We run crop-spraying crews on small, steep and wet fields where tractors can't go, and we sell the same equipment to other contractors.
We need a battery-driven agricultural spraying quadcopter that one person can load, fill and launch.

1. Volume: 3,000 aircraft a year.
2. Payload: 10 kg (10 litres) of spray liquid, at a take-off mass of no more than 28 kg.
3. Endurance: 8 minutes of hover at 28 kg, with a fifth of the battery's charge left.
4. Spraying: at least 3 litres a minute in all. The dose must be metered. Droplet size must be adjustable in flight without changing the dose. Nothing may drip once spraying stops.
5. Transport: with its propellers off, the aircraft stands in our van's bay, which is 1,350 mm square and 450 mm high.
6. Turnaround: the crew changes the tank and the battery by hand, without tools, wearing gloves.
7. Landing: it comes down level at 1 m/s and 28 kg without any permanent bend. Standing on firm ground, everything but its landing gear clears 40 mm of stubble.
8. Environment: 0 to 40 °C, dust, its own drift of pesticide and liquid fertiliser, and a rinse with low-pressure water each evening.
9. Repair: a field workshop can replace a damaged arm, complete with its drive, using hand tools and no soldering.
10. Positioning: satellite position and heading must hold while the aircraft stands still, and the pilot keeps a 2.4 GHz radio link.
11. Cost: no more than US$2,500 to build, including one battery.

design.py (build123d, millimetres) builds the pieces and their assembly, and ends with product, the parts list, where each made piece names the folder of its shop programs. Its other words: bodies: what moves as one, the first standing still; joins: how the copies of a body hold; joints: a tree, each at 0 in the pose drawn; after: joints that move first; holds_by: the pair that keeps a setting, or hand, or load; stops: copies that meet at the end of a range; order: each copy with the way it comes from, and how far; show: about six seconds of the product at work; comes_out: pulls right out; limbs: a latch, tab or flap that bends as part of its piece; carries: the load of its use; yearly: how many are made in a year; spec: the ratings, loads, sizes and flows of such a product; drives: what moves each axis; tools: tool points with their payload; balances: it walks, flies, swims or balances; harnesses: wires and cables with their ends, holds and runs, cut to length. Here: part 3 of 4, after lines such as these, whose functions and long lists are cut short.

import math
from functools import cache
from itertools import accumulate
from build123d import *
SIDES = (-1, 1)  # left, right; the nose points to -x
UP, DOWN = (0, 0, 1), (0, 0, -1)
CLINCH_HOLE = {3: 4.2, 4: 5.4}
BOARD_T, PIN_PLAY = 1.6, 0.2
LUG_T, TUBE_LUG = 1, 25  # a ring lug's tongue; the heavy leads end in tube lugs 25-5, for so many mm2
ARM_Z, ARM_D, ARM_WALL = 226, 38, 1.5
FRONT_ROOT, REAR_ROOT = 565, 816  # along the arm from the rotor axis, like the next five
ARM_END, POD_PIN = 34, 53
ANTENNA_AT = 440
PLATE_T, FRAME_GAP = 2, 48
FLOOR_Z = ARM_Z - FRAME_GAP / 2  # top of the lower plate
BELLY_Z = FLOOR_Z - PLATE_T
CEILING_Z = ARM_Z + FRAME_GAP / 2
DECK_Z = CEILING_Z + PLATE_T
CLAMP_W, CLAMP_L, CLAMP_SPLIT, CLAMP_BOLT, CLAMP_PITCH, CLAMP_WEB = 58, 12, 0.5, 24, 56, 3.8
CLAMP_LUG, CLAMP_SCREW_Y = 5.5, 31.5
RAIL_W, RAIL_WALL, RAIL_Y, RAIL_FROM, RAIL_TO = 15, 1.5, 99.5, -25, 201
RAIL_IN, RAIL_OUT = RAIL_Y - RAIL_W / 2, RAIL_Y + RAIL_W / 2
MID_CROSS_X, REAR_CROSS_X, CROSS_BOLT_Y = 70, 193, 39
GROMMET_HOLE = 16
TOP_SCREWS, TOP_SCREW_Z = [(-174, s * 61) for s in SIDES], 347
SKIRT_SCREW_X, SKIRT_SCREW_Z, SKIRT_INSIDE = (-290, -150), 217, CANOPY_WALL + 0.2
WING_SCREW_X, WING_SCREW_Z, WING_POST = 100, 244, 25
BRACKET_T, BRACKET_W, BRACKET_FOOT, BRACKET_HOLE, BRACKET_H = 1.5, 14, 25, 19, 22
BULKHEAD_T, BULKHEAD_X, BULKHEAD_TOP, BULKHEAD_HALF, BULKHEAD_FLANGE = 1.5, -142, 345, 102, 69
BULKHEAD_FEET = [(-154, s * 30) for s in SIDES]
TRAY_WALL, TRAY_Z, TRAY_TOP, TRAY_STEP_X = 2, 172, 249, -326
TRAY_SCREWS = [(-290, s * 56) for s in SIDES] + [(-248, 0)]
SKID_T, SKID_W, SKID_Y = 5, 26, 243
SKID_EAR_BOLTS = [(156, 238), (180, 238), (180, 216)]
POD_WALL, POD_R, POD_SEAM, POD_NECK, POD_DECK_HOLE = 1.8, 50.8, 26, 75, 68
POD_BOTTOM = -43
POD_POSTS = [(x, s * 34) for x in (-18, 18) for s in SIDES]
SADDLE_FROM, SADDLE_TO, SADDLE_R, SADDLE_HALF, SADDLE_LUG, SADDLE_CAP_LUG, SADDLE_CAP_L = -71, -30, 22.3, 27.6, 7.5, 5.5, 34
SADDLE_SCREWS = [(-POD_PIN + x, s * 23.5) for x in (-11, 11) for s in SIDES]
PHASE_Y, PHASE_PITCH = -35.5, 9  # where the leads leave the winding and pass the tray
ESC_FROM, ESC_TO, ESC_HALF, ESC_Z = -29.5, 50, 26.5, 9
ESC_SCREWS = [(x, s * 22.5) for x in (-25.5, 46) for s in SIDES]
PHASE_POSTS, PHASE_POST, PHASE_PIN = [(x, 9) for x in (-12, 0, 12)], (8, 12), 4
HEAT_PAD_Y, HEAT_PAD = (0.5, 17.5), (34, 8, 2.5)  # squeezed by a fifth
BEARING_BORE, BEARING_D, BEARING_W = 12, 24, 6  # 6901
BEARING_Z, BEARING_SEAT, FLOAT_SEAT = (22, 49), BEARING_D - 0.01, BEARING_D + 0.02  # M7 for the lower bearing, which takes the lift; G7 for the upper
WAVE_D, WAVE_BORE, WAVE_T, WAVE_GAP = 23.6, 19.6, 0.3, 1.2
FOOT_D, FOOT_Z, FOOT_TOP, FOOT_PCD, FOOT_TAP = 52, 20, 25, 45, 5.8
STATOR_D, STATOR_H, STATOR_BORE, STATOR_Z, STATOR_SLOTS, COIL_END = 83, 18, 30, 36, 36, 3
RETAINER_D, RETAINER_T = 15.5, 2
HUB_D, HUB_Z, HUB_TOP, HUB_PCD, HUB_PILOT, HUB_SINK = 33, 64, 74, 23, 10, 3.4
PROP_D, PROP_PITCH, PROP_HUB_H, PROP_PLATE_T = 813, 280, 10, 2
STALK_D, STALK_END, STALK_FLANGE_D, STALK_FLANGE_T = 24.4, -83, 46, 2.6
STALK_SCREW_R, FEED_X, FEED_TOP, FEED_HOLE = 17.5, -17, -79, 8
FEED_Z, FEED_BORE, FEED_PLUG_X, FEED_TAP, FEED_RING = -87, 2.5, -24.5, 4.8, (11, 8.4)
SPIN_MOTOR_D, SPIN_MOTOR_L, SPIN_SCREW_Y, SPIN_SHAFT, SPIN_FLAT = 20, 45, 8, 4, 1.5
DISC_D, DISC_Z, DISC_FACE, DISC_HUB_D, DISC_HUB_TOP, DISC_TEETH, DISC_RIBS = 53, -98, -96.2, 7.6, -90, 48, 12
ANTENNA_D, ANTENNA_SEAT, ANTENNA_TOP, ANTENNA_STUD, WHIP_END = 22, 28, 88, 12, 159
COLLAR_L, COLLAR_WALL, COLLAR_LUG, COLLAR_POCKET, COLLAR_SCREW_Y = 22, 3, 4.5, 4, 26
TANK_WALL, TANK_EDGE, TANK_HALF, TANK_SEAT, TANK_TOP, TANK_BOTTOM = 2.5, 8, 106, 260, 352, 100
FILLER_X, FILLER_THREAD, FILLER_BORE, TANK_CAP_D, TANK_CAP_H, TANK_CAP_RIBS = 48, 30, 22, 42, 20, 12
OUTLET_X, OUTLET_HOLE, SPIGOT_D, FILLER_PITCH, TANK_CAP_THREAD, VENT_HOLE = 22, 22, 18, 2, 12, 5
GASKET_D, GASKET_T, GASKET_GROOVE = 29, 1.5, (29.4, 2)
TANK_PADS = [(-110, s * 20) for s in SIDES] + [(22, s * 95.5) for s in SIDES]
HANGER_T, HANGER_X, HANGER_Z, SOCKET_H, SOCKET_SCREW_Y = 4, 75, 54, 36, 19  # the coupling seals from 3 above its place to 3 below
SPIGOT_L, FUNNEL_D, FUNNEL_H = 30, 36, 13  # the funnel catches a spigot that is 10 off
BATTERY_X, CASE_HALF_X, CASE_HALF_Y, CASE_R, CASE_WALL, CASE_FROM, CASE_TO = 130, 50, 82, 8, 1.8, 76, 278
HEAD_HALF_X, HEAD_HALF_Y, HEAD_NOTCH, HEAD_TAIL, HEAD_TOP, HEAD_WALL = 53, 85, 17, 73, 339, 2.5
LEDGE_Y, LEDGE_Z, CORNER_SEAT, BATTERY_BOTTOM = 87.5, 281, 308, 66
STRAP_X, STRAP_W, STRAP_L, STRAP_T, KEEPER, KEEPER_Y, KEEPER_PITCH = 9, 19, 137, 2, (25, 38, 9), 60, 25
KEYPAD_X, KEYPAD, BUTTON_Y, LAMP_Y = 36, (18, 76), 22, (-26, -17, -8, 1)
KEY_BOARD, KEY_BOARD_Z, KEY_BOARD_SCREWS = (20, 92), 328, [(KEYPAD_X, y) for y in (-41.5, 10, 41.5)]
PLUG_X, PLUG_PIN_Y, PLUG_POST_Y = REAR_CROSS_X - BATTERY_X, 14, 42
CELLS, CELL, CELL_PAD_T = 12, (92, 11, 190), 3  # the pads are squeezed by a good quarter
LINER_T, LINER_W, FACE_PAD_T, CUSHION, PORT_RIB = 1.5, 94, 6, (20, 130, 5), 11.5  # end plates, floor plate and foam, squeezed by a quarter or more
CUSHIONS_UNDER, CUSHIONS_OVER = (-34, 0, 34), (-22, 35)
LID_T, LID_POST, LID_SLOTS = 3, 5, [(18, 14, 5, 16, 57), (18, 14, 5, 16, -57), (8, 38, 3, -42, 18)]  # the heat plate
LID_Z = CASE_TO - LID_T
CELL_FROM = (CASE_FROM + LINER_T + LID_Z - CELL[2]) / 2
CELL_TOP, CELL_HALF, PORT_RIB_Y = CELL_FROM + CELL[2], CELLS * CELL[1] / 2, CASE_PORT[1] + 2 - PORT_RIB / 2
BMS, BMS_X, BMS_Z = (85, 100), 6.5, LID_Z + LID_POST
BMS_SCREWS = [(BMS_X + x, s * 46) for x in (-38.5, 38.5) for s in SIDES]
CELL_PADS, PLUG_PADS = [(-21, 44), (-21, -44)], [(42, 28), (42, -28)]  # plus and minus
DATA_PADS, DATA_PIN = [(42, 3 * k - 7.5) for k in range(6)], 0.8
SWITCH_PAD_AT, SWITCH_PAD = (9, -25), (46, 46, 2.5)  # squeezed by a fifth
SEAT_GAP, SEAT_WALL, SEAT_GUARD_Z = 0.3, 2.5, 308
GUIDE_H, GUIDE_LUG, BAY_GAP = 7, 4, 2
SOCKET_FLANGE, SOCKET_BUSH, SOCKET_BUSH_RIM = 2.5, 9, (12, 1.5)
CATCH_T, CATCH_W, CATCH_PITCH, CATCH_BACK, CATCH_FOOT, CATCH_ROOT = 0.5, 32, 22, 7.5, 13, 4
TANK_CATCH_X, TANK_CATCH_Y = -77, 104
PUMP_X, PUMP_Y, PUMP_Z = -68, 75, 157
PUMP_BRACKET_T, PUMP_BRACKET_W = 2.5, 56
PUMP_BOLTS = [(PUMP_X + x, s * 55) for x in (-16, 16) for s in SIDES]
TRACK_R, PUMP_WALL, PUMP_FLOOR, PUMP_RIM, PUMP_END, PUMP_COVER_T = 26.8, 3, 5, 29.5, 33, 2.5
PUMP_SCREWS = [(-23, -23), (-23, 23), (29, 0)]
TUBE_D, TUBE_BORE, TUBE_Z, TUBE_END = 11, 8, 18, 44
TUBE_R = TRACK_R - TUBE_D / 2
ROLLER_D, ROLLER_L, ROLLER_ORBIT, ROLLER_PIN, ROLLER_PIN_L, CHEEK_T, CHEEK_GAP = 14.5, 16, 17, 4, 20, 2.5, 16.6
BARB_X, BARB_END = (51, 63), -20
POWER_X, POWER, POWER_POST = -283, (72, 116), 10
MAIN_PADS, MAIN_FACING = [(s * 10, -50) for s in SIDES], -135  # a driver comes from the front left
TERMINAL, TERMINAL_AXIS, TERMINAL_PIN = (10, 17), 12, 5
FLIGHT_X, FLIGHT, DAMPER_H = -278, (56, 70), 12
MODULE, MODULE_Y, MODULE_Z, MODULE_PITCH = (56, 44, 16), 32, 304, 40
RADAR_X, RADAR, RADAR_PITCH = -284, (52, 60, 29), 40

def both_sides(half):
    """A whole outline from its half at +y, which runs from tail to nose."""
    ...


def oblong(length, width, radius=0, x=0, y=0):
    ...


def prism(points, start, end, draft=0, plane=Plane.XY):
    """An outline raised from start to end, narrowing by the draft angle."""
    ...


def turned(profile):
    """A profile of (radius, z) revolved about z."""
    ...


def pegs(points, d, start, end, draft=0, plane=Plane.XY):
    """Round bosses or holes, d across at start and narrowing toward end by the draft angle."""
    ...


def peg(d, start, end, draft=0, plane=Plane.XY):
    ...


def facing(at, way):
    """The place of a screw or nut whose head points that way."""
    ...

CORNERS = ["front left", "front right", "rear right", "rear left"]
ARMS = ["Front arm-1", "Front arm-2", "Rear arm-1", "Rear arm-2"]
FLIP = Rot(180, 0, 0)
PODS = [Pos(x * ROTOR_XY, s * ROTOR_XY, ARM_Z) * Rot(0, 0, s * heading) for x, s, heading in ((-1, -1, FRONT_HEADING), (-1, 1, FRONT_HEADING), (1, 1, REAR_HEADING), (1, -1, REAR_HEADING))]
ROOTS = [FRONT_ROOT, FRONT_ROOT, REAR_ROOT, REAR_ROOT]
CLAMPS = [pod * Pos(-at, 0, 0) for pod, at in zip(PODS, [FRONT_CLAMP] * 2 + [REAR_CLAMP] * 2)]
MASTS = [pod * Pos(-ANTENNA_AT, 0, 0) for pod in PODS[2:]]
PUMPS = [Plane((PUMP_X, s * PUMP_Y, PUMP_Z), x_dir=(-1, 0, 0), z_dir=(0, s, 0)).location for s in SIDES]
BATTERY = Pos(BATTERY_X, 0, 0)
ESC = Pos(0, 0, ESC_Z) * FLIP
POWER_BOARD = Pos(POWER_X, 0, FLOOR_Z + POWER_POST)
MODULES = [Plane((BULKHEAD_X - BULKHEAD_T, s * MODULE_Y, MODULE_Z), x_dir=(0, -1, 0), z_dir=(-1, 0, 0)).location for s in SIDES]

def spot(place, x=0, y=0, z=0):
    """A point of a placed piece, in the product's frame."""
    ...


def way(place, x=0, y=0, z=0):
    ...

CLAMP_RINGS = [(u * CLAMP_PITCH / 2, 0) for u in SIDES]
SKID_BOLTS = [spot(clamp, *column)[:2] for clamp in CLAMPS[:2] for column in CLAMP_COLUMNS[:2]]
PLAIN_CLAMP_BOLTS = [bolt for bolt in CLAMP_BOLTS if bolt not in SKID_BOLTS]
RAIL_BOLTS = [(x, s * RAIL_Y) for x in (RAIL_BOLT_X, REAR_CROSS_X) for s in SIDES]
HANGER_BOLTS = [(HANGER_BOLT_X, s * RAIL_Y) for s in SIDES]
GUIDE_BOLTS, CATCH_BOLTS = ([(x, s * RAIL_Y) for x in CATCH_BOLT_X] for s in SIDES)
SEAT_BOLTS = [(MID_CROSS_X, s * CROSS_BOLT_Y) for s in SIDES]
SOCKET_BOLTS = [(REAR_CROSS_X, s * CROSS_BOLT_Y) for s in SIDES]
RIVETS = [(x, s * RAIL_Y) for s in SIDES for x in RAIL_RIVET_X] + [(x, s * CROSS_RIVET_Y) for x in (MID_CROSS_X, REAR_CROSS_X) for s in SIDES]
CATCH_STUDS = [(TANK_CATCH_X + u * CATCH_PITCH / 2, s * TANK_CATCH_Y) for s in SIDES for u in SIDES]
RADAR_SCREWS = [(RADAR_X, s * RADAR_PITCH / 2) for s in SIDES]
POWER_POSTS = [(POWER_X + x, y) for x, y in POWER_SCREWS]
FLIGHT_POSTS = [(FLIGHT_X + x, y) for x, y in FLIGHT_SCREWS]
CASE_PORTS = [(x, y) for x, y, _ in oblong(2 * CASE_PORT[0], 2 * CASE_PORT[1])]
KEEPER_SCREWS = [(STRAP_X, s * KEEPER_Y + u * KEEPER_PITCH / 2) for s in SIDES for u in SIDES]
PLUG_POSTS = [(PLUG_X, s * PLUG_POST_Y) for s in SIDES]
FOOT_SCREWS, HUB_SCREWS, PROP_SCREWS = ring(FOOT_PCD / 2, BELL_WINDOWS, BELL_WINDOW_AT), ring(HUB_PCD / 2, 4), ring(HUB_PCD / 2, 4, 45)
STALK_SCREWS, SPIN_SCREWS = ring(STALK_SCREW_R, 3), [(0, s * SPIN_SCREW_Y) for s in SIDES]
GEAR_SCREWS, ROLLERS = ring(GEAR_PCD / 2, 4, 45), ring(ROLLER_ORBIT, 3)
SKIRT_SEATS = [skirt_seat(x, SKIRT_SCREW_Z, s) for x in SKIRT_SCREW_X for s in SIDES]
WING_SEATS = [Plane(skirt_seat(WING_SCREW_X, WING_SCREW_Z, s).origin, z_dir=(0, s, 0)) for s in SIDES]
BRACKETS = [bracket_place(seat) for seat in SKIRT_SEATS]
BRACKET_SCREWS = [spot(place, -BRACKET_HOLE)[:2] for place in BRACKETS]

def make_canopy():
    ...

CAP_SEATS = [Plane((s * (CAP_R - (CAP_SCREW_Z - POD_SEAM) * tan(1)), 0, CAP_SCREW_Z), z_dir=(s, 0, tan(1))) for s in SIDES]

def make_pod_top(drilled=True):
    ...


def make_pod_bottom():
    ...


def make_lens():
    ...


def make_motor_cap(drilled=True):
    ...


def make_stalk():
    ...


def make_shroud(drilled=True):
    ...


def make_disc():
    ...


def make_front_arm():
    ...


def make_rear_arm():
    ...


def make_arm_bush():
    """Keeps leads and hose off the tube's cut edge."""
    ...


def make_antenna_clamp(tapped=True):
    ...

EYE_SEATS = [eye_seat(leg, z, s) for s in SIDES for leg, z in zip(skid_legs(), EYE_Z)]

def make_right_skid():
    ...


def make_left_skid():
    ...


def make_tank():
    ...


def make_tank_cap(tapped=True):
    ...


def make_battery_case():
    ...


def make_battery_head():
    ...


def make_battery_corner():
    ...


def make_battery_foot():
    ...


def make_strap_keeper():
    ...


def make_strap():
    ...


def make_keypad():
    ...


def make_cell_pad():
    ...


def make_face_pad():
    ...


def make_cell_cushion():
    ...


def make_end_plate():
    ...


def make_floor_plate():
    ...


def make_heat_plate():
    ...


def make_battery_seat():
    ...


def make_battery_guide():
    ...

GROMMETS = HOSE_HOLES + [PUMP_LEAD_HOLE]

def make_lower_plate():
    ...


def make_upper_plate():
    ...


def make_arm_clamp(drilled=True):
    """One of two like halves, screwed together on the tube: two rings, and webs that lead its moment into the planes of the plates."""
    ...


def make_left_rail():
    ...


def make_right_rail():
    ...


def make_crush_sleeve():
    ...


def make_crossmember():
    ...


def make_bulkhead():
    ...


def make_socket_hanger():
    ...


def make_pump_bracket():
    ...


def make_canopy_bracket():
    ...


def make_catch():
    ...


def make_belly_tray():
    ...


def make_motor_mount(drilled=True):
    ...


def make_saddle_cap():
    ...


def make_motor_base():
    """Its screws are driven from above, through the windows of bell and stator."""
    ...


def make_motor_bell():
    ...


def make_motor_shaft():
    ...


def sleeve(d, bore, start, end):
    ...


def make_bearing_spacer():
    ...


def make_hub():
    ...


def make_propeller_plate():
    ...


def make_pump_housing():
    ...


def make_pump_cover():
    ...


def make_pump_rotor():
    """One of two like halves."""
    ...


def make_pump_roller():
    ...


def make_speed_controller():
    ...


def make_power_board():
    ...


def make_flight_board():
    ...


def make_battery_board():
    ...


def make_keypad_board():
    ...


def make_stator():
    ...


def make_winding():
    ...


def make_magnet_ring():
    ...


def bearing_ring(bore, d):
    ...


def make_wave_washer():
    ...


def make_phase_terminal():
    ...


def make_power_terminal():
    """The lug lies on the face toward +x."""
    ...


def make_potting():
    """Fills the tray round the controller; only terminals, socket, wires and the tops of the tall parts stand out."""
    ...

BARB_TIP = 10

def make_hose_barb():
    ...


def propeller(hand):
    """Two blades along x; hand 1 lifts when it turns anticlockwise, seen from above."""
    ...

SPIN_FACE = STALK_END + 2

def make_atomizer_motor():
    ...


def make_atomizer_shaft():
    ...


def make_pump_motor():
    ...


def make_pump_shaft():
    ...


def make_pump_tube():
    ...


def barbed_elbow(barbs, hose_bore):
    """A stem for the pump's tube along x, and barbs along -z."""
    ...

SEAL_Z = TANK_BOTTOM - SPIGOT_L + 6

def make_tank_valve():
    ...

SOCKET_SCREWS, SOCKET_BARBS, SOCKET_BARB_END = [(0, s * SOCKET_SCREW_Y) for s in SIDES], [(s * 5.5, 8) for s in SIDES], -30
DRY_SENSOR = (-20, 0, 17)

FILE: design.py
def make_tank_socket():
    with BuildPart() as socket:
        add(turned([(0, 0), (14, 0), (14, SOCKET_H - FUNNEL_H + 2), (FUNNEL_D / 2 + 2, SOCKET_H - 1), (FUNNEL_D / 2 + 2, SOCKET_H), (0, SOCKET_H)]))
        add(prism(oblong(12, 2 * SOCKET_SCREW_Y + 11, 5), 0, 9))
        add(pegs(SOCKET_BARBS, 6.4, 0, SOCKET_BARB_END, plane=Plane.YZ) + pegs([DRY_SENSOR[1:]], 8, 0, DRY_SENSOR[0], plane=Plane.YZ))
        add(turned([(0, 4), (SPIGOT_D / 2 + 0.1, 4), (SPIGOT_D / 2 + 0.1, SOCKET_H - FUNNEL_H, 4), (FUNNEL_D / 2, SOCKET_H), (0, SOCKET_H)]), mode=Mode.SUBTRACT)
        add(pegs(SOCKET_BARBS, 4.8, 0, SOCKET_BARB_END, plane=Plane.YZ) + pegs(SOCKET_SCREWS, 4, 0, 9), mode=Mode.SUBTRACT)
    return socket.part


def make_vent_valve():
    """Lets air in and no liquid out; it snaps into a wall 2 thick."""
    r = VENT_HOLE / 2
    with BuildPart() as valve:
        add(turned([(0, -10), (0.6, -10), (r - 0.2, -5), (r + 0.7, -2.4), (r + 0.7, -2), (r + 0.15, -2), (r + 0.15, 0), (r + 1.5, 0), (r + 1.5, 0.9), (1.5, 0.9), (1.5, -5), (0, -9)]))
    return valve.part


def make_filler_neck():
    with BuildPart() as neck:
        add([peg(34, 0, 3), peg(FILLER_THREAD, 3, 14), peg(FILLER_THREAD - 3, 14, TANK_CAP_H - 0.3)])
        add(peg(FILLER_BORE, 0, TANK_CAP_H), mode=Mode.SUBTRACT)
    return neck.part


PLUG_PINS, PLUG_TOP, SOCKET_HALF = [(PLUG_X, s * PLUG_PIN_Y) for s in SIDES], 298, 28
SIGNAL_PINS = [(PLUG_X, y) for _, y in DATA_PADS]  # shorter than the power pins, so they part first


def make_battery_plug():
    """The live half: its contacts are sleeves, sunk 4 behind mouths too small for a finger. Its tails stand in the board."""
    tail = PLUG_PADS[0][0]
    with BuildPart() as plug:
        add(prism(both_sides([(HEAD_TAIL - HEAD_WALL - 0.3, 65, 5.5), (CASE_HALF_X + 0.3, 65)]), CASE_TO, CASE_TO + 5.5))
        add([prism(oblong(12, 2 * SOCKET_HALF + 12, 2, PLUG_X), CASE_TO, PLUG_TOP), *pegs(PLUG_POSTS, 8, CASE_TO, HEAD_TOP - HEAD_WALL)])
        add(prism(both_sides([(PLUG_X, SOCKET_HALF + 4), (tail - 4, SOCKET_HALF + 4, 2)]), PLUG_TOP - 8, PLUG_TOP))
        add(pegs(PLUG_PADS, TERMINAL_PIN, BMS_Z, PLUG_TOP) + pegs(PLUG_PADS, 8, BMS_Z + BOARD_T, PLUG_TOP - 8) + pegs(DATA_PADS, DATA_PIN, BMS_Z, PLUG_TOP))
        add(pegs(PLUG_PINS, 7.05, CASE_TO, CASE_TO + 18) + pegs(SIGNAL_PINS, 1.6, CASE_TO, CASE_TO + 9), mode=Mode.SUBTRACT)
        add(pegs(PLUG_PINS, 9, CASE_TO, CASE_TO + 2, 30) + pegs(PLUG_POSTS, 3, HEAD_TOP, HEAD_TOP - 11), mode=Mode.SUBTRACT)
        add([prism(oblong(18, 34, 1, PLUG_X + 1, s * (SOCKET_HALF + 17)), CASE_TO, CASE_TO + 3.5) for s in SIDES], mode=Mode.SUBTRACT)  # room for the leads of the socket
    return plug.part


def make_battery_socket():
    """It floats on two rubber bushes, and its tapered pins find a plug that is 2 off."""
    floor, top = DECK_Z + SEAT_WALL, CASE_TO - 0.8
    with BuildPart() as socket:
        add([prism(oblong(16, 2 * SOCKET_HALF, 2, PLUG_X + 1), floor, top), prism(oblong(14, 2 * CROSS_BOLT_Y + 14, 4, PLUG_X), floor, floor + SOCKET_FLANGE)])
        with Locations(PLUG_PINS):
            add(turned([(0, top), (3.5, top), (3.5, CASE_TO + 13), (2, CASE_TO + 17), (0, CASE_TO + 17)]))
        add(pegs(SIGNAL_PINS, 1.5, top, CASE_TO + 7))
        add(pegs([(PLUG_X, y) for _, y in SOCKET_BOLTS], SOCKET_BUSH, floor, top), mode=Mode.SUBTRACT)
    return socket.part


def make_socket_bush():
    d, t = SOCKET_BUSH_RIM
    with BuildPart() as bush:
        add([sleeve(SOCKET_BUSH, 4.2, 0, SOCKET_FLANGE), sleeve(d, 4.2, SOCKET_FLANGE, SOCKET_FLANGE + t)])
    return bush.part


def make_cell_stack():
    with BuildPart() as stack:
        with BuildSketch():
            with GridLocations(0, CELL[1], 1, CELLS):
                RectangleRounded(CELL[0], CELL[1] - 0.1, 3)
            Rectangle(CELL[0] - 8, (CELLS - 1) * CELL[1])
        extrude(amount=CELL[2])
    return stack.part


def make_antenna():
    r, top, stud = ANTENNA_D / 2, ANTENNA_TOP - ANTENNA_SEAT, ANTENNA_STUD / 2
    with BuildPart() as antenna:
        add(turned([(0, -8), (stud, -8), (stud, 0), (r, 0), (r + 2, 3, 1), (r + 2, 13, 1), (r, 15), (r - 0.4, top, 3), (6.5, top), (6, top + 0.8), (0, top + 0.8)]))  # with the lens of its lamp
    return antenna.part

def make_whip():
    top, stud = WHIP_END - ANTENNA_SEAT, ANTENNA_STUD / 2
    with BuildPart() as whip:
        add(turned([(0, -8), (stud, -8), (stud, 0), (9.5, 0), (9.5, 20, 2), (4, 26, 2), (3, 40), (1.2, 44), (1.2, top, 1), (0, top)]))
    return whip.part


MODULE_SCREWS = [(s * MODULE_PITCH / 2, 0) for s in SIDES]
RTK_JACKS, RADIO_JACKS, JACK_H, MODULE_PORT = [(-8, -8), (16, -8)], [(4, -8)], 6, (0, 12)


def module(jacks):
    """A sealed case with SMA jacks and a JST GH socket in its lid."""
    with BuildPart() as case:
        add(prism(oblong(*MODULE[:2], 4), 0, MODULE[2]))
        chamfer(case.edges().group_by(Axis.Z)[-1], 1)
        add(pegs(jacks, 6.3, MODULE[2], MODULE[2] + JACK_H))
        add([prism(oblong(6.6, 4.6, 0, *MODULE_PORT), MODULE[2] - 3.2, MODULE[2]), *pegs(MODULE_SCREWS, 3, 0, 6)], mode=Mode.SUBTRACT)
    return case.part


RADAR_PORT_Z = 14


def make_radar():
    with BuildPart() as radar:
        add(prism(oblong(*RADAR[:2], 6), 0, -RADAR[2]))
        chamfer(radar.edges().group_by(Axis.Z)[0], 0.8)
        add(pegs([(0, y) for _, y in RADAR_SCREWS], 3, 0, -8), mode=Mode.SUBTRACT)
        add(prism(oblong(6.6, 4.6, 0, 0, -RADAR_PORT_Z), -RADAR[0] / 2, 3.2 - RADAR[0] / 2, plane=Plane.YZ), mode=Mode.SUBTRACT)
    return radar.part


def make_eye_bolt():
    with BuildPart() as eye:
        with Locations(Pos(0, 0, 12) * Rot(90, 0, 0)):
            Torus(9.2, 1.9)
        add([peg(10, 0, 3.6), peg(5, 0, -13)])
    return eye.part


RUBBER_GROMMET_HOLE = GROMMET_HOLE  # hole in the panel
RUBBER_GROMMET_T = PLATE_T  # panel thickness
RUBBER_GROMMET_BORE = 12  # bore, for the cable
RUBBER_GROMMET_OD = 21  # flange diameter
RUBBER_GROMMET_F = 2  # flange thickness, each side
RUBBER_GROMMET_H = 6  # height over all
RUBBER_GROMMET_SKIN = 0  # skin that closes the bore at the outer face, 0 if open


def make_rubber_grommet_grommet():
    with BuildPart() as grommet:
        with Locations((0, 0, RUBBER_GROMMET_F / 2), (0, 0, -RUBBER_GROMMET_T - RUBBER_GROMMET_F / 2)):
            Cylinder(RUBBER_GROMMET_OD / 2, RUBBER_GROMMET_F)
        fillet(grommet.edges(), 0.4 * RUBBER_GROMMET_F)
        with Locations((0, 0, -RUBBER_GROMMET_T / 2)):
            Cylinder(RUBBER_GROMMET_HOLE / 2, RUBBER_GROMMET_T)  # the groove that the panel sits in
        with Locations((0, 0, RUBBER_GROMMET_F - RUBBER_GROMMET_SKIN)):
            Cylinder(RUBBER_GROMMET_BORE / 2, RUBBER_GROMMET_H - RUBBER_GROMMET_SKIN, align=(Align.CENTER, Align.CENTER, Align.MAX), mode=Mode.SUBTRACT)
        rims = grommet.edges().filter_by(GeomType.CIRCLE).filter_by(lambda e: abs(e.radius - RUBBER_GROMMET_BORE / 2) < 0.01).sort_by(Axis.Z)
        fillet(rims[:1] if RUBBER_GROMMET_SKIN else rims, 0.2 * RUBBER_GROMMET_F)
    return grommet.part


RIVET_D = 3.2  # body diameter
RIVET_GRIP = PLATE_T + RAIL_WALL  # stack that it is set in
RIVET_HEAD = 6.7  # head diameter
RIVET_RIM = 0.45  # thickness of the head's rim, over the sheet
RIVET_CROWN = 1.3  # height of the head over the sheet
RIVET_SINK = 0.0  # depth of the 120 degree countersink, 0 for a dome head
RIVET_BULB = 4.6  # diameter of the set blind end
RIVET_MANDREL = 2  # mandrel diameter


def make_rivet_body():
    bore, back = RIVET_MANDREL / 2, -RIVET_GRIP
    with BuildPart() as body:
        with BuildSketch(Plane.XZ):
            with BuildLine():
                Polyline((RIVET_HEAD / 2, RIVET_RIM), (RIVET_HEAD / 2, 0), (RIVET_D / 2, -RIVET_SINK), (RIVET_D / 2, back))
                Spline((RIVET_D / 2, back), (RIVET_BULB / 2, back - 0.4 * RIVET_D), (0.54 * RIVET_D, back - RIVET_D), tangents=((1, 0), (-0.2, -1)))  # swollen by the mandrel
                Polyline((0.54 * RIVET_D, back - RIVET_D), (bore, back - RIVET_D), (bore, RIVET_CROWN))
                ThreePointArc((bore, RIVET_CROWN), (0.32 * RIVET_HEAD, RIVET_RIM + 0.72 * (RIVET_CROWN - RIVET_RIM)), (RIVET_HEAD / 2, RIVET_RIM))
            make_face()
        revolve(axis=Axis.Z)
    return body.part


def make_rivet_mandrel():
    top, tail = 0.3 * RIVET_CROWN, -RIVET_GRIP - RIVET_D
    with BuildPart() as mandrel:
        with Locations((0, 0, (top + tail) / 2)):
            Cylinder(RIVET_MANDREL / 2, top - tail)  # broken off inside the head
        with Locations((0, 0, tail - 0.2 * RIVET_D)):
            Cylinder(0.46 * RIVET_D, 0.4 * RIVET_D)
        fillet(mandrel.edges().group_by(Axis.Z)[0], 0.25 * RIVET_D)
    return mandrel.part


HEXAGON_STANDOFF_M = 3  # thread, major diameter
HEXAGON_STANDOFF_L = 10  # length
HEXAGON_STANDOFF_AF = 5.5  # width across flats
HEXAGON_STANDOFF_DEPTH = 5.0  # thread depth from each end; half of L where it runs right through


def make_hexagon_standoff_standoff():
    up = (Align.CENTER, Align.CENTER, Align.MIN)
    with BuildPart() as standoff:
        Cylinder(0.59 * HEXAGON_STANDOFF_AF, HEXAGON_STANDOFF_L, align=up)
        chamfer(standoff.edges().filter_by(GeomType.CIRCLE), 0.08 * HEXAGON_STANDOFF_AF)  # turned ends, which cut the hexagon's corners
        with BuildSketch():
            RegularPolygon(HEXAGON_STANDOFF_AF / 2, 6, major_radius=False, rotation=30)
        extrude(amount=HEXAGON_STANDOFF_L, mode=Mode.INTERSECT)
        with Locations((0, 0, 0), (0, 0, HEXAGON_STANDOFF_L - HEXAGON_STANDOFF_DEPTH)):
            Cylinder(HEXAGON_STANDOFF_M / 2, HEXAGON_STANDOFF_DEPTH, align=up, mode=Mode.SUBTRACT)  # threads, at their major diameter
    return standoff.part


def pad(length, width, height, radius):
    with BuildPart() as block:
        with BuildSketch():
            RectangleRounded(length, width, radius)
        extrude(amount=height)
    return block.part


def make_wing_post():
    with BuildPart() as post:
        with BuildSketch():
            RegularPolygon(2.75, 6, major_radius=False)
            Circle(1.5, mode=Mode.SUBTRACT)
        extrude(amount=WING_POST)
    return post.part


# Head diameter, head height and key of each screw; across flats, hexagon height and whole height of each nut
HEADS = {
    "ISO4762": {2: (3.8, 2, 1.5), 2.5: (4.5, 2.5, 2), 3: (5.5, 3, 2.5), 4: (7, 4, 3)},
    "ISO7380": {3: (5.7, 1.65, 2), 4: (7.6, 2.2, 2.5), 5: (9.5, 2.75, 3)},
    "TAPPING": {2.2: (4.2, 1.8, 1.5), 2.9: (5.5, 2.4, 2), 4.2: (8, 3.1, 3)},
}
NUTS = {3: (5.5, 2.4, 4), 4: (7, 3.2, 5), 5: (8, 4.7, 6.2)}
CLINCH_BODY = {3: (6.3, 1.5), 4: (7.9, 2)}
WASHER = (9, 4.3, 0, 0.8)  # ISO 7089 M4


@cache
def fastener(name):
    kind, size = name.split()
    d, *length = map(float, size.lstrip("M").split("x"))
    with BuildPart() as part:
        if kind == "CLINCH":
            add([sleeve(CLINCH_BODY[d][0], d, 0, CLINCH_BODY[d][1]), sleeve(CLINCH_HOLE[d], d, -0.9, 0)])
        elif kind == "STUD":
            add(peg(d, 0, length[0]))
        elif kind == "STANDOFF":
            add(sleeve(CLINCH_HOLE[d], d, 0, length[0]))
        elif kind == "ISO4026":
            add(peg(d, 0, -length[0]))
            with BuildSketch():
                RegularPolygon(d / 4, 6, major_radius=False)
            extrude(amount=-d / 2, mode=Mode.SUBTRACT)
        elif kind == "ISO10511":
            with BuildSketch():
                RegularPolygon(NUTS[d][0] / 2, 6, major_radius=False)
                Circle(d / 2, mode=Mode.SUBTRACT)
            extrude(amount=NUTS[d][1])
            add(sleeve(NUTS[d][0] - 0.4, d, *NUTS[d][1:]))
        else:
            head, high, key = HEADS[kind][d]
            crown = [(d / 2, 0), (head / 2, 0), (head / 2, high, 0.3 if kind == "ISO4762" else 0.8 * high)]
            add(turned([(0, -length[0]), (0.38 * d, -length[0]), (d / 2, 0.12 * d - length[0]), *crown, (0, high)]))
            with BuildSketch(Plane.XY.offset(high)):
                RegularPolygon(key / 2, 6, major_radius=False)
            extrude(amount=-0.4 * d, mode=Mode.SUBTRACT)
    return part.part


# Assembly


def upright(points, z):
    return [Pos(x, y, z) for x, y in points]


def hanging(points, z):
    return [Pos(x, y, z) * FLIP for x, y in points]


def each(groups, places):
    return [group * place for group in groups for place in places]


def placed(piece, places):
    return [place * piece for place in places]


UPRIGHT_SHEET = Plane((0, 0, 0), x_dir=(0, -1, 0), z_dir=(-1, 0, 0)).location
CATCHES = [Pos(x, s * (y - CATCH_BACK), DECK_Z) * Rot(0, 0, -90 * s) for x, y, s in ((TANK_CATCH_X, TANK_CATCH_Y, -1), (TANK_CATCH_X, TANK_CATCH_Y, 1), (BATTERY_X, RAIL_Y, 1))]
PROP_SEAT = Pos(0, 0, HUB_TOP) * Rot(0, 0, 90)
TRACKS = each(PUMPS, [Pos(0, 0, TUBE_Z)])
INLETS, OUTLETS = ([Pos(0, 0, s * TUBE_R) * track for track in TRACKS] for s in (1, -1))
EAR_SEATS = [facing((x, s * RAIL_IN, z), (0, -s, 0)) for s in SIDES for x, z in SKID_EAR_BOLTS]
EAR_FACES = each(EAR_SEATS, [Pos(0, 0, -RAIL_W - SKID_T) * FLIP])
ARM_MOUTHS = [pod * facing((x, 0, 0), (inward, 0, 0)) for pod, root in zip(PODS, ROOTS) for x, inward in ((-root, 1), (-ARM_END, -1))]
TANK_SOCKET = Pos(OUTLET_X, 0, HANGER_Z + HANGER_T)
PHASE_TERMINALS = each(PODS, each([ESC], upright(PHASE_POSTS, BOARD_T)))
POWER_TERMINALS = [POWER_BOARD * Pos(x, y, BOARD_T) * Rot(0, 0, MAIN_FACING) for x, y in MAIN_PADS] + [BATTERY * Pos(x, y, BMS_Z + BOARD_T) * Rot(0, 0, math.copysign(90, y)) for x, y in CELL_PADS]
LUG_FACE = (TERMINAL[0] / 2, 0, TERMINAL_AXIS)
CELL_FACES = [BATTERY * Pos(0, s * CELL_HALF, CELL_FROM + CELL[2] / 2) * Rot(-90 * s, 0, 0) for s in SIDES]
CUSHIONS = each([BATTERY], upright([(x, 0) for x in CUSHIONS_UNDER], CASE_FROM + LINER_T) + hanging([(x, 0) for x in CUSHIONS_OVER], LID_Z))
PIN_TOP = ARM_D / 2 - ARM_WALL + 6  # a pin screw ends flush with the tube's bore
# Screws are stainless A2-70. Those in metal that have no lock nut carry a locking patch to DIN 267-27
FASTENERS = {
    "Frame bolt": ("ISO4762 M4x60", upright(PLAIN_CLAMP_BOLTS + RAIL_BOLTS, DECK_Z) + upright(SEAT_BOLTS, DECK_Z + SEAT_WALL)),
    "Frame nut": ("ISO10511 M4", hanging(PLAIN_CLAMP_BOLTS + RAIL_BOLTS + SEAT_BOLTS + SOCKET_BOLTS, BELLY_Z) + hanging(SKID_BOLTS, BELLY_Z - SKID_T)
                  + hanging(GUIDE_BOLTS + CATCH_BOLTS, BELLY_Z - GUIDE_LUG) + hanging(HANGER_BOLTS, BELLY_Z - HANGER_T)),
    "Long frame bolt": ("ISO4762 M4x65", upright(SKID_BOLTS + GUIDE_BOLTS + HANGER_BOLTS, DECK_Z) + upright(CATCH_BOLTS, DECK_Z + CATCH_T)),
    "Socket bolt": ("ISO4762 M4x65", upright(SOCKET_BOLTS, DECK_Z + SEAT_WALL + SOCKET_FLANGE + SOCKET_BUSH_RIM[1])),
    "Arm pin screw": ("ISO4026 M4x6", each(CLAMPS, upright(CLAMP_RINGS[:1], PIN_TOP))),
    "Clamp screw": ("ISO4762 M3x12", each(CLAMPS, each([Location(), FLIP], [Pos(0, CLAMP_SCREW_Y, CLAMP_LUG)]))),
    "Skid ear bolt": ("ISO7380 M4x30", each(EAR_SEATS, [Pos(0, 0, WASHER[3])])),
    "Skid ear nut": ("ISO10511 M4", each(EAR_FACES, [Pos(0, 0, WASHER[3])])),
    "Eye nut": ("ISO10511 M5", [seat.offset(-SKID_T).location * FLIP for seat in EYE_SEATS]),
    "Floor clinch nut": ("CLINCH M3", hanging(BRACKET_SCREWS, BELLY_Z) + upright(TRAY_SCREWS, FLOOR_Z)),
    "Pump clinch nut": ("CLINCH M4", upright(PUMP_BOLTS, FLOOR_Z)),
    "Deck clinch nut": ("CLINCH M4", hanging(BULKHEAD_FEET, CEILING_Z)),
    "Bulkhead clinch nut": ("CLINCH M3", hanging(TOP_SCREWS, BULKHEAD_TOP - BULKHEAD_T)),
    "Bracket clinch nut": ("CLINCH M3", [seat.offset(-SKIRT_INSIDE - BRACKET_T).location * FLIP for seat in SKIRT_SEATS]),
    "Bracket screw": ("ISO7380 M3x6", upright(BRACKET_SCREWS, FLOOR_Z + BRACKET_T)),
    "Catch stud": ("STUD M4x10", upright(CATCH_STUDS, CEILING_Z)),
    "Catch nut": ("ISO10511 M4", upright(CATCH_STUDS, DECK_Z + CATCH_T)),
    "Bulkhead screw": ("ISO7380 M4x8", upright(BULKHEAD_FEET, DECK_Z + BULKHEAD_T)),
    "Canopy top screw": ("ISO7380 M3x6", upright(TOP_SCREWS, TOP_SCREW_Z)),
    "Canopy side screw": ("ISO7380 M3x8", [seat.offset(0.05).location for seat in SKIRT_SEATS] + [seat.offset(0.35).location for seat in WING_SEATS]),
    "Wing post screw": ("ISO7380 M3x8", [facing((WING_SCREW_X, s * (RAIL_OUT - RAIL_WALL), WING_SCREW_Z), (0, -s, 0)) for s in SIDES]),
    "Tray screw": ("ISO7380 M3x6", hanging(TRAY_SCREWS, BELLY_Z - TRAY_WALL)),
    "Radar screw": ("ISO7380 M3x8", upright(RADAR_SCREWS, FLOOR_Z)),
    "Power post screw": ("ISO7380 M3x6", hanging(POWER_POSTS, BELLY_Z)),
    "Power board screw": ("ISO7380 M3x6", upright(POWER_POSTS, FLOOR_Z + POWER_POST + BOARD_T)),
    "Damper screw": ("ISO7380 M3x6", hanging(FLIGHT_POSTS, CEILING_Z)),
    "Flight board screw": ("ISO7380 M3x6", upright(FLIGHT_POSTS, DECK_Z + DAMPER_H + BOARD_T)),
    "Module screw": ("ISO7380 M3x6", each(MODULES, hanging(MODULE_SCREWS, -BULKHEAD_T))),
    "Saddle screw": ("ISO4762 M3x12", each(PODS, hanging(SADDLE_SCREWS, -SADDLE_CAP_LUG))),
    "Saddle pin screw": ("ISO4026 M4x6", each(PODS, hanging([(-POD_PIN, 0)], -PIN_TOP))),
    "Pod top screw": ("ISO7380 M3x8", each(PODS, upright(POD_POSTS, POD_SEAM))),
    "Pod bottom screw": ("ISO7380 M3x8", each(PODS, hanging(POD_POSTS, CLAMP_SPLIT - 2))),
    "Cap screw": ("TAPPING 2.2x6.5", each(PODS, [seat.location for seat in CAP_SEATS])),
    "Motor screw": ("ISO4762 M3x10", each(PODS, upright(FOOT_SCREWS, FOOT_TOP))),
    "Phase screw": ("ISO7380 M4x8", each(PHASE_TERMINALS, [Pos(0, 0, PHASE_POST[1] + LUG_T)])),
    "Terminal screw": ("ISO7380 M5x10", each(POWER_TERMINALS, [facing(LUG_FACE, (1, 0, 0)) * Pos(0, 0, LUG_T)])),
    "Feed plug": ("ISO4026 M3x3", each(PODS, [facing((FEED_PLUG_X, 0, FEED_Z), (-1, 0, 0))])),  # set in thread sealant
    "Retainer screw": ("ISO7380 M4x10", each(PODS, hanging([(0, 0)], BEARING_Z[0] - RETAINER_T))),
    "Hub screw": ("ISO4762 M3x14", each(PODS, upright(HUB_SCREWS, HUB_TOP - HUB_SINK))),
    "Propeller screw": ("ISO7380 M4x20", each(PODS, upright(PROP_SCREWS, HUB_TOP + PROP_HUB_H + PROP_PLATE_T))),
    "Controller screw": ("ISO4762 M2.5x6", each(PODS, hanging(ESC_SCREWS, ESC_Z - BOARD_T))),
    "Stalk screw": ("TAPPING 2.9x9.5", each(PODS, hanging(STALK_SCREWS, POD_BOTTOM - STALK_FLANGE_T))),
    "Shroud screw": ("ISO4762 M2.5x8", each(PODS, hanging(SPIN_SCREWS, STALK_END - 2))),
    "Disc screw": ("ISO4762 M2x6", each(PODS, hanging([(0, 0)], DISC_Z))),
    "Pinch screw": ("ISO4762 M3x14", each(MASTS, upright([(0, s * COLLAR_SCREW_Y) for s in SIDES], COLLAR_LUG))),
    "Pinch nut": ("ISO10511 M3", each(MASTS, hanging([(0, s * COLLAR_SCREW_Y) for s in SIDES], -COLLAR_LUG))),
    "Pump bracket screw": ("ISO7380 M4x8", hanging(PUMP_BOLTS, BELLY_Z - PUMP_BRACKET_T)),
    "Gearbox screw": ("ISO7380 M3x10", each(PUMPS, upright(GEAR_SCREWS, PUMP_FLOOR))),
    "Pump cover screw": ("TAPPING 2.9x9.5", each(PUMPS, upright(PUMP_SCREWS, PUMP_RIM + PUMP_COVER_T))),
    "Tank socket screw": ("ISO7380 M4x12", hanging([(OUTLET_X, y) for _, y in SOCKET_SCREWS], HANGER_Z)),
    "Battery head screw": ("TAPPING 4.2x50", each([BATTERY], upright(CASE_PORTS, CORNER_SEAT))),
    "Battery foot screw": ("TAPPING 4.2x16", each([BATTERY], hanging(CASE_PORTS, CASE_FROM - HEAD_WALL))),
    "Battery board post": ("STANDOFF M3x5", each([BATTERY], upright(BMS_SCREWS, LID_Z))),
    "Battery board screw": ("ISO7380 M3x6", each([BATTERY], upright(BMS_SCREWS, BMS_Z + BOARD_T))),
    "Keypad board screw": ("TAPPING 2.9x8", each([BATTERY], hanging(KEY_BOARD_SCREWS, KEY_BOARD_Z))),
    "Keeper screw": ("TAPPING 2.9x9.5", each([BATTERY], hanging(KEEPER_SCREWS, HEAD_TOP - HEAD_WALL))),
    "Plug screw": ("ISO7380 M3x8", each([BATTERY], upright(PLUG_POSTS, HEAD_TOP))),
}


def fitted(name):
    size, places = FASTENERS[name]
    return placed(fastener(size), places)


if __name__ == "__main__":
    assembly = Compound(children=[
        Pos(0, 0, BELLY_Z) * make_lower_plate(),  # Lower plate-1
        Pos(0, 0, CEILING_Z) * make_upper_plate(),  # Upper plate-1
        *placed(make_arm_clamp(), each(CLAMPS, [FLIP]) + CLAMPS),  # Arm clamp
        Pos(0, -RAIL_Y, ARM_Z) * make_left_rail(),  # Left rail-1
        Pos(0, RAIL_Y, ARM_Z) * make_right_rail(),  # Right rail-1
        *placed(make_crush_sleeve(), EAR_SEATS),  # Crush sleeve
        *placed(sleeve(*WASHER), EAR_SEATS + EAR_FACES),  # Ear washer
        *placed(make_crossmember(), each(upright([(MID_CROSS_X, 0), (REAR_CROSS_X, 0)], ARM_Z), [Rot(0, 0, 90)])),  # Crossmember
        *placed(make_rivet_body(), hanging(RIVETS, BELLY_Z)),  # Blind rivet
        *placed(make_rivet_mandrel(), hanging(RIVETS, BELLY_Z)),  # Rivet mandrel
        *placed(make_front_arm(), PODS[:2]),  # Front arm
        *placed(make_rear_arm(), PODS[2:]),  # Rear arm
        *placed(make_arm_bush(), ARM_MOUTHS),  # Arm bush
        Location() * make_left_skid(),  # Left skid-1
        Location() * make_right_skid(),  # Right skid-1
        *placed(make_eye_bolt(), [seat.location for seat in EYE_SEATS]),  # Eye bolt
        Pos(BULKHEAD_X, 0, 0) * UPRIGHT_SHEET * make_bulkhead(),  # Bulkhead-1
        Pos(HANGER_X, 0, 0) * UPRIGHT_SHEET * make_socket_hanger(),  # Socket hanger-1
        Pos(PUMP_X, 0, BELLY_Z) * FLIP * make_pump_bracket(),  # Pump bracket-1
        *placed(make_canopy_bracket(), BRACKETS),  # Canopy bracket
        *placed(make_catch(), CATCHES),  # Catch
        Location() * make_canopy(),  # Canopy-1
        Location() * make_belly_tray(),  # Belly tray-1
        *placed(make_wing_post(), [facing((WING_SCREW_X, s * RAIL_OUT, WING_SCREW_Z), (0, s, 0)) for s in SIDES]),  # Wing post
        *placed(make_rubber_grommet_grommet(), upright(GROMMETS, FLOOR_Z)),  # Grommet
        *placed(pad(24, 8, TANK_SEAT - DECK_Z, 2), upright(TANK_PADS, DECK_Z)),  # Tank pad
        *placed(make_motor_mount(), PODS),  # Motor mount
        *placed(make_saddle_cap(), each(PODS, [Pos(-POD_PIN, 0, 0)])),  # Saddle cap
        *placed(make_pod_top(), PODS),  # Pod top
        *placed(make_pod_bottom(), PODS),  # Pod bottom
        *placed(make_lens(), PODS),  # Lens
        *placed(make_motor_cap(), PODS),  # Motor cap
        *placed(make_motor_base(), PODS),  # Motor base
        *placed(make_stator(), PODS),  # Stator
        *placed(make_winding(), PODS),  # Winding
        *placed(make_magnet_ring(), PODS),  # Magnet ring
        *placed(make_motor_bell(), PODS),  # Motor bell
        *placed(make_motor_shaft(), PODS),  # Motor shaft
        *placed(bearing_ring(16.4, BEARING_D), each(PODS, [Pos(0, 0, z) for z in BEARING_Z])),  # Bearing outer ring
        *placed(bearing_ring(BEARING_BORE, 15.8), each(PODS, [Pos(0, 0, z) for z in BEARING_Z])),  # Bearing inner ring
        *placed(make_bearing_spacer(), each(PODS, [Pos(0, 0, BEARING_Z[0] + BEARING_W)])),  # Bearing spacer
        *placed(make_wave_washer(), each(PODS, [Pos(0, 0, BEARING_Z[1] - WAVE_GAP / 2)])),  # Wave washer
        *placed(sleeve(RETAINER_D, 4.3, 0, RETAINER_T), each(PODS, [Pos(0, 0, BEARING_Z[0] - RETAINER_T)])),  # Retainer
        *placed(make_hub(), PODS),  # Hub
        *placed(propeller(-1), each(PODS[::2], [PROP_SEAT])),  # Clockwise propeller
        *placed(propeller(1), each(PODS[1::2], [PROP_SEAT])),  # Anticlockwise propeller
        *placed(make_propeller_plate(), each(PODS, [Pos(0, 0, HUB_TOP + PROP_HUB_H)])),  # Propeller plate
        *placed(make_speed_controller(), each(PODS, [ESC])),  # Speed controller
        *placed(make_phase_terminal(), PHASE_TERMINALS),  # Phase terminal
        *placed(make_potting(), each(PODS, [ESC])),  # Potting
        *placed(pad(*HEAT_PAD, 0.5), each(PODS, [Pos(0, -y, ESC_Z) for y in HEAT_PAD_Y])),  # Thermal pad
        *placed(make_stalk(), PODS),  # Stalk
        *placed(make_shroud(), PODS),  # Shroud
        *placed(make_hose_barb(), each(PODS, [Pos(FEED_X, 0, FEED_TOP)])),  # Hose barb
        *placed(make_disc(), PODS),  # Disc
        *placed(make_atomizer_motor(), PODS),  # Atomizer motor
        *placed(make_atomizer_shaft(), PODS),  # Atomizer shaft
        *placed(make_antenna_clamp(), MASTS + each(MASTS, [FLIP])),  # Antenna clamp
        *placed(make_antenna(), each(MASTS, [Pos(0, 0, ANTENNA_SEAT)])),  # Antenna
        MASTS[1] * FLIP * Pos(0, 0, ANTENNA_SEAT) * make_whip(),  # Whip-1
        *placed(make_pump_motor(), PUMPS),  # Pump motor
        *placed(make_pump_shaft(), PUMPS),  # Pump shaft
        *placed(make_pump_housing(), PUMPS),  # Pump housing
        *placed(make_pump_cover(), PUMPS),  # Pump cover
        *placed(make_pump_rotor(), each(TRACKS, [FLIP, Location()])),  # Pump rotor
        *placed(make_pump_roller(), each(TRACKS, upright(ROLLERS, -ROLLER_L / 2))),  # Pump roller
        *placed(peg(ROLLER_PIN, 0, ROLLER_PIN_L), each(TRACKS, upright(ROLLERS, -ROLLER_PIN_L / 2))),  # Roller pin
        *placed(make_pump_tube(), TRACKS),  # Pump tube
        *placed(barbed_elbow(BARB_X[:1], 6), INLETS),  # Inlet elbow
        *placed(barbed_elbow(BARB_X, 4), OUTLETS),  # Outlet manifold
        *placed(sleeve(TUBE_D + 1, TUBE_D - 0.2, 0, 5), each([INLETS[0], OUTLETS[0], INLETS[1], OUTLETS[1]], [Plane.YZ.offset(TUBE_END - 7).location])),  # Tube clip
        Location() * make_tank(),  # Tank-1
        Pos(FILLER_X, 0, TANK_TOP) * make_filler_neck(),  # Filler neck-1
        Pos(FILLER_X, 0, TANK_TOP + 4) * make_tank_cap(),  # Tank cap-1
        Pos(FILLER_X, 0, TANK_TOP + TANK_CAP_H + 3) * make_vent_valve(),  # Vent valve-1
        Pos(FILLER_X, 0, TANK_TOP + TANK_CAP_H + 1 - GASKET_T) * sleeve(GASKET_D, FILLER_BORE - 1, 0, GASKET_T),  # Cap gasket-1
        Pos(OUTLET_X, 0, 0) * make_tank_valve(),  # Tank valve-1
        Pos(OUTLET_X, 0, SEAL_Z) * Solid.make_torus(8.5, 1),  # Valve seal-1
        TANK_SOCKET * make_tank_socket(),  # Tank socket-1
        BATTERY * make_battery_seat(),  # Battery seat-1
        BATTERY * make_battery_socket(),  # Battery socket-1
        *placed(make_socket_bush(), upright(SOCKET_BOLTS, DECK_Z + SEAT_WALL)),  # Socket bush
        BATTERY * make_battery_guide(),  # Battery guide-1
        BATTERY * Pos(0, 0, CASE_FROM) * make_battery_case(),  # Battery case-1
        BATTERY * make_battery_head(),  # Battery head-1
        BATTERY * make_battery_foot(),  # Battery foot-1
        *placed(make_battery_corner(), [BATTERY * Pos(x, y) * Rot(0, 0, 90 * k) for k, (x, y) in enumerate(CASE_PORTS)]),  # Battery corner
        *placed(make_strap_keeper(), [BATTERY * Pos(STRAP_X, s * KEEPER_Y, HEAD_TOP) * Rot(0, 0, 90 - 90 * s) for s in SIDES]),  # Strap keeper
        BATTERY * Pos(STRAP_X, 0, HEAD_TOP) * make_strap(),  # Strap-1
        BATTERY * Pos(KEYPAD_X, 0, HEAD_TOP) * make_keypad(),  # Keypad-1
        BATTERY * make_battery_plug(),  # Battery plug-1

        BATTERY * Pos(0, 0, KEY_BOARD_Z) * make_keypad_board(),  # Keypad board-1
        BATTERY * Pos(0, 0, CELL_FROM) * make_cell_stack(),  # Cell stack-1
        *placed(make_cell_pad(), [BATTERY * Pos(s * CELL[0] / 2, 0, CELL_FROM + CELL[2] / 2) * Rot(0, 90 * s, 0) for s in SIDES]),  # Cell pad
        *placed(make_end_plate(), each(CELL_FACES, [Pos(0, 0, PORT_RIB_Y - CELL_HALF - LINER_T)])),  # End plate
        *placed(make_face_pad(), each(CELL_FACES, [Pos(0, 0, PORT_RIB_Y - CELL_HALF - LINER_T - FACE_PAD_T)])),  # Face pad
        *placed(make_cell_cushion(), CUSHIONS),  # Cell cushion
        BATTERY * Pos(0, 0, CASE_FROM) * make_floor_plate(),  # Floor plate-1
        BATTERY * Pos(0, 0, LID_Z) * make_heat_plate(),  # Heat plate-1
        BATTERY * Pos(*SWITCH_PAD_AT, BMS_Z - SWITCH_PAD[2]) * pad(*SWITCH_PAD, 0.5),  # Switch pad-1
        BATTERY * Pos(0, 0, BMS_Z) * make_battery_board(),  # Battery board-1
        POWER_BOARD * make_power_board(),  # Power board-1
        *placed(make_power_terminal(), POWER_TERMINALS),  # Power terminal
        *placed(make_hexagon_standoff_standoff(), upright(POWER_POSTS, FLOOR_Z)),  # Power post
        Pos(FLIGHT_X, 0, DECK_Z + DAMPER_H) * make_flight_board(),  # Flight board-1
        *placed(sleeve(8, 3, 0, DAMPER_H), upright(FLIGHT_POSTS, DECK_Z)),  # Damper
        MODULES[0] * module(RADIO_JACKS),  # Radio-1
        MODULES[1] * module(RTK_JACKS),  # RTK receiver-1
        Pos(RADAR_X, 0, BELLY_Z) * make_radar(),  # Radar-1
        *fitted("Frame bolt"),  # Frame bolt
        *fitted("Frame nut"),  # Frame nut
        *fitted("Long frame bolt"),  # Long frame bolt
        *fitted("Arm pin screw"),  # Arm pin screw
        *fitted("Socket bolt"),  # Socket bolt
        *fitted("Clamp screw"),  # Clamp screw
        *fitted("Skid ear bolt"),  # Skid ear bolt
        *fitted("Skid ear nut"),  # Skid ear nut
        *fitted("Eye nut"),  # Eye nut
        *fitted("Floor clinch nut"),  # Floor clinch nut
        *fitted("Pump clinch nut"),  # Pump clinch nut
        *fitted("Deck clinch nut"),  # Deck clinch nut
        *fitted("Bulkhead clinch nut"),  # Bulkhead clinch nut
        *fitted("Bracket clinch nut"),  # Bracket clinch nut
        *fitted("Bracket screw"),  # Bracket screw
        *fitted("Catch stud"),  # Catch stud
        *fitted("Catch nut"),  # Catch nut
        *fitted("Bulkhead screw"),  # Bulkhead screw
        *fitted("Canopy top screw"),  # Canopy top screw
        *fitted("Canopy side screw"),  # Canopy side screw
        *fitted("Wing post screw"),  # Wing post screw
        *fitted("Tray screw"),  # Tray screw
        *fitted("Radar screw"),  # Radar screw
        *fitted("Power post screw"),  # Power post screw
        *fitted("Power board screw"),  # Power board screw
        *fitted("Damper screw"),  # Damper screw
        *fitted("Flight board screw"),  # Flight board screw
        *fitted("Module screw"),  # Module screw
        *fitted("Saddle screw"),  # Saddle screw
        *fitted("Saddle pin screw"),  # Saddle pin screw
        *fitted("Pod top screw"),  # Pod top screw
        *fitted("Pod bottom screw"),  # Pod bottom screw
        *fitted("Cap screw"),  # Cap screw
        *fitted("Motor screw"),  # Motor screw
        *fitted("Phase screw"),  # Phase screw
        *fitted("Terminal screw"),  # Terminal screw
        *fitted("Feed plug"),  # Feed plug
        *fitted("Retainer screw"),  # Retainer screw
        *fitted("Hub screw"),  # Hub screw
        *fitted("Propeller screw"),  # Propeller screw
        *fitted("Controller screw"),  # Controller screw
        *fitted("Stalk screw"),  # Stalk screw
        *fitted("Shroud screw"),  # Shroud screw
        *fitted("Disc screw"),  # Disc screw
        *fitted("Pinch screw"),  # Pinch screw
        *fitted("Pinch nut"),  # Pinch nut
        *fitted("Pump bracket screw"),  # Pump bracket screw
        *fitted("Gearbox screw"),  # Gearbox screw
        *fitted("Pump cover screw"),  # Pump cover screw
        *fitted("Tank socket screw"),  # Tank socket screw
        *fitted("Battery head screw"),  # Battery head screw
        *fitted("Battery foot screw"),  # Battery foot screw
        *fitted("Battery board screw"),  # Battery board screw
        *fitted("Battery board post"),  # Battery board post
        *fitted("Keypad board screw"),  # Keypad board screw
        *fitted("Keeper screw"),  # Keeper screw
        *fitted("Plug screw"),  # Plug screw
    ])


# Wiring and hoses. Only the main leads and the hoses' ends beside the stalks are in sight
#
# Rail   Source                                    Volts     Amps       Feeds
# VBAT   cells, two 90 A fuses, the pack's switch  42 to 50  120        main leads to the power board, a pair down each arm
# +24V   fused converter on the power board        24        3          both pump motors, by the pump leads
# +5V    fused converter on the power board        5         1.3        flight board, and from there radar, radio and RTK receiver
# +24V   fused converter on each speed controller  24        2, 3 peak  the atomizer's driver, and nothing else
# +12V   converter on each speed controller        12        0.1        gate drivers and the 3.3 V regulator
# +3V3   a regulator on each board                 3.3       under 0.2  controllers, sensors, keypad lamps
# At 28 kg and 44.4 V       rotor torque  phase  arm   pack
#   hover                   2.6 N m       30 A   19 A  80 A
#   rated                   3.4 N m       39 A   29 A  120 A
#   peak, for seconds       4.3 N m       50 A   42 A  170 A
# Each rotor motor hangs on the three half bridges of its pod's controller, and each atomizer on the small driver beside
# them; both read the rotor's place from back-EMF, so there are no encoders or brakes. The flight board commands them by CAN,
# and stops them by the ARM line. It meters the spray by the pumps' Hall pulses and sees a dry tank by the socket's sensor,
# both through the pump leads. The pack reports its cells, current and temperature through the data lead, in time to land.
# The pack switches on only while the socket bridges two of its contacts, and its button cuts every drive.


def end(copy, by, place, at, out, row=(0, 1, 0), **more):
    """A wire's end on a piece, given in that piece's frame."""
    return {"on": copy, "by": by, "at": spot(place, *at), "out": way(place, *out), "row": way(place, *row), **more}


def port(board, ref, **more):
    return {"board": board, "ref": ref, **more}


def wires(nets, size, colours, amps, pins=None):
    """Wires from end a to end b, from pin 1 on."""
    rows = enumerate(zip(nets.split(), colours.split()), 1)
    return {"wires": [[net, f"a.{pins[n - 1] if pins else n}", f"b.{n}", f"{size} {colour}", amps] for n, (net, colour) in rows]}


def ready_made(kind, d):
    return {"cables": [{"kind": kind, "d": d, "from": "a", "to": "b"}]}


def lead(name, after, a, via, b, cores, cover=None, **holds):
    run = {"via": ["a", *via, "b"], **({"cover": cover} if cover else {})}
    return {"name": name, "after": after, "ends": {"a": a, "b": b}, "holds": holds, "runs": [run], **cores}


def along(place, *points):
    return [spot(place, *point) for point in points]


def lug(copy, size, place, at, out, stud, **more):
    return end(copy, f"ring M{size}", place, at, out, stud, **more)


def arm_leads(k):
    """An arm is wired at the bench, and plugged in when it is in the frame."""
    n, pod, root, corner, side, rear = k + 1, PODS[k], ROOTS[k], CORNERS[k], (-1, 1, 1, -1)[k], k > 1
    controller, pump = f"Speed controller-{n}", side > 0

    def body(front_points, rear_points):
        return [(x, side * y, z) for x, y, z in (rear_points if rear else front_points)]

    def potted(x, y, z):
        """Silicone holds a lead against the wall, in a mouth of the tube."""
        return {"by": "glue", "on": ARMS[k], "at": spot(pod, x, y, z), "along": way(pod, 1)}

    power = body([(-212, 32, 222), (-193, 36, 232)], [(-205, 19, 224), (-170, 37, 235)])
    signal = body([(-230, 18, 260), (-208, 22, 242), (-184, 36, 232)], [(-230, 6, 260), (-205, 10, 240), (-172, 30, 230)])
    hose = body([(-122, 48, 136), (-150, 32, 146), (-185, 42, 176), (-193, 50, 201)], [(-137, 54, 143), (-152, 46, 176), (-156, 48, 201)])
    return [
        lead(f"Power {corner}", f"@mount {n}", port("Power board-1", f"J{n + 1}", keyed="numbered sleeve", after="@power"), [CUT["power"][rear], *power, "root", root - 76, "tip", CUT["supply"], spot(pod, -32, 6, -8)],
             port(controller, "J1", after=controller), wires("VBAT GND", "AWG12 silicone", "red black", 29, pins=(2, 1)), root=potted(14 - root, -7 * side, 11), tip=potted(-64, 11, -7)),
        lead(f"CAN {corner}", f"@mount {n}", port("Flight board-1", f"J{n}", keyed="numbered sleeve", after="Flight board-1"), [CUT["CAN"][rear], *signal, "root", root - 61, "tip", CUT["signal"], spot(pod, -28, -10, -5)],
             port(controller, "J3", after=controller), wires("CANH CANL GND ARM", "AWG28 PTFE", "yellow green black white", 0.1), "twisted", root=potted(14 - root, 14.5, -7), tip=potted(-50, -14.5, -7)),
        *[lead(f"Phase {phase} {corner}", f"Motor screw-{6 * n}", end(f"Winding-{n}", "lead", pod, ((j - 1) * PHASE_PITCH, PHASE_Y, STATOR_Z - COIL_END), DOWN), [CUT["phases"], spot(pod, PHASE_POSTS[j][0], PHASE_Y, -2)],
               lug(f"Phase terminal-{3 * k + j + 1}", 4, PHASE_TERMINALS[3 * k + j], (0, 0, PHASE_POST[1]), (0, 1, 0), UP), wires(phase, "AWG10 silicone", colour, 39))
          for j, (phase, colour) in enumerate(zip("UVW", ("red", "yellow", "black")))],
        lead(f"Atomizer {corner}", f"Phase screw-{3 * n}", port(controller, "J4"), [CUT["atomizer"], *along(pod, (38, -3, -16), (26, 12, -16), (8, 16, -18), (0, 4, -25))],
             end(f"Atomizer motor-{n}", "lead", pod, (0, 0, SPIN_FACE + SPIN_MOTOR_L), UP, pitch=2), wires("DISC_U DISC_V DISC_W", "AWG22 silicone", "red yellow black", 2)),
        lead(f"Hose {corner}", f"Phase screw-{3 * n}", end(f"Outlet manifold-{pump + 1}", "fitting", OUTLETS[pump], (BARB_X[rear], 0, BARB_END), DOWN, after=f"Outlet manifold-{pump + 1}"),
             [CUT["hose"][rear], *hose, *along(pod, (4 - root, 0, -6), (-ANTENNA_AT, 7, -10)), "tip", CUT["feed"], *along(pod, (-25, 0, -19), (FEED_X, 0, POD_BOTTOM))],
             end(f"Hose barb-{n}", "fitting", pod, (FEED_X, 0, FEED_TOP + BARB_TIP), UP, after=f"@atomizer {n}"), ready_made("white PU hose 6x4", 6), tip=potted(-62, -2, -14.2)),
    ]


def coax(name, aerial, k, up, module_k, jack, length):
    pod, side, unit_name = PODS[k], 1 if k == 2 else -1, ("Radio-1", "RTK receiver-1")[module_k]
    inside = along(pod, (-ANTENNA_AT - 16, -4, 4 * up), (-ANTENNA_AT - 80, -12, 2 * up), (-REAR_ROOT, -11, 3 + 2 * up))
    rise = [(-172, side * 38, 243), (-186, side * (33 - 4 * up), 262), spot(MODULES[module_k], jack[0], jack[1] - 8, MODULE[2] + 34)]
    return lead(name, aerial, end(aerial, "lead", pod, (-ANTENNA_AT, 0, up * (ANTENNA_SEAT - 8)), (0, 0, -up)), [length, *inside, *rise],
                end(unit_name, "SMA", MODULES[module_k], (*jack, MODULE[2] + JACK_H), UP, keyed="coloured sleeve", fitted_in_place=True, after=unit_name), ready_made("RG178 coax", 1.8))


def serial(unit_name):
    return wires(f"+5V {unit_name}_TX {unit_name}_RX GND", "AWG28 PTFE", "red yellow green black", 0.4)


def cell_lead(name, n, side, net, colour):
    """It arches from the pouch's tab to its terminal, and so pulls on neither."""
    rising = (0, -side * math.cos(math.radians(20)), math.sin(math.radians(20)))
    return lead(name, "@lid", end("Cell stack-1", "lead", BATTERY, (LID_SLOTS[0][3] + 1.5, side * LID_SLOTS[0][4], CELL_TOP), UP), [CUT["cells"]],
                lug(f"Power terminal-{n}", 5, POWER_TERMINALS[n - 1], LUG_FACE, rising, (1, 0, 0), mm2=TUBE_LUG), wires(net, "AWG4 silicone", colour, 120))
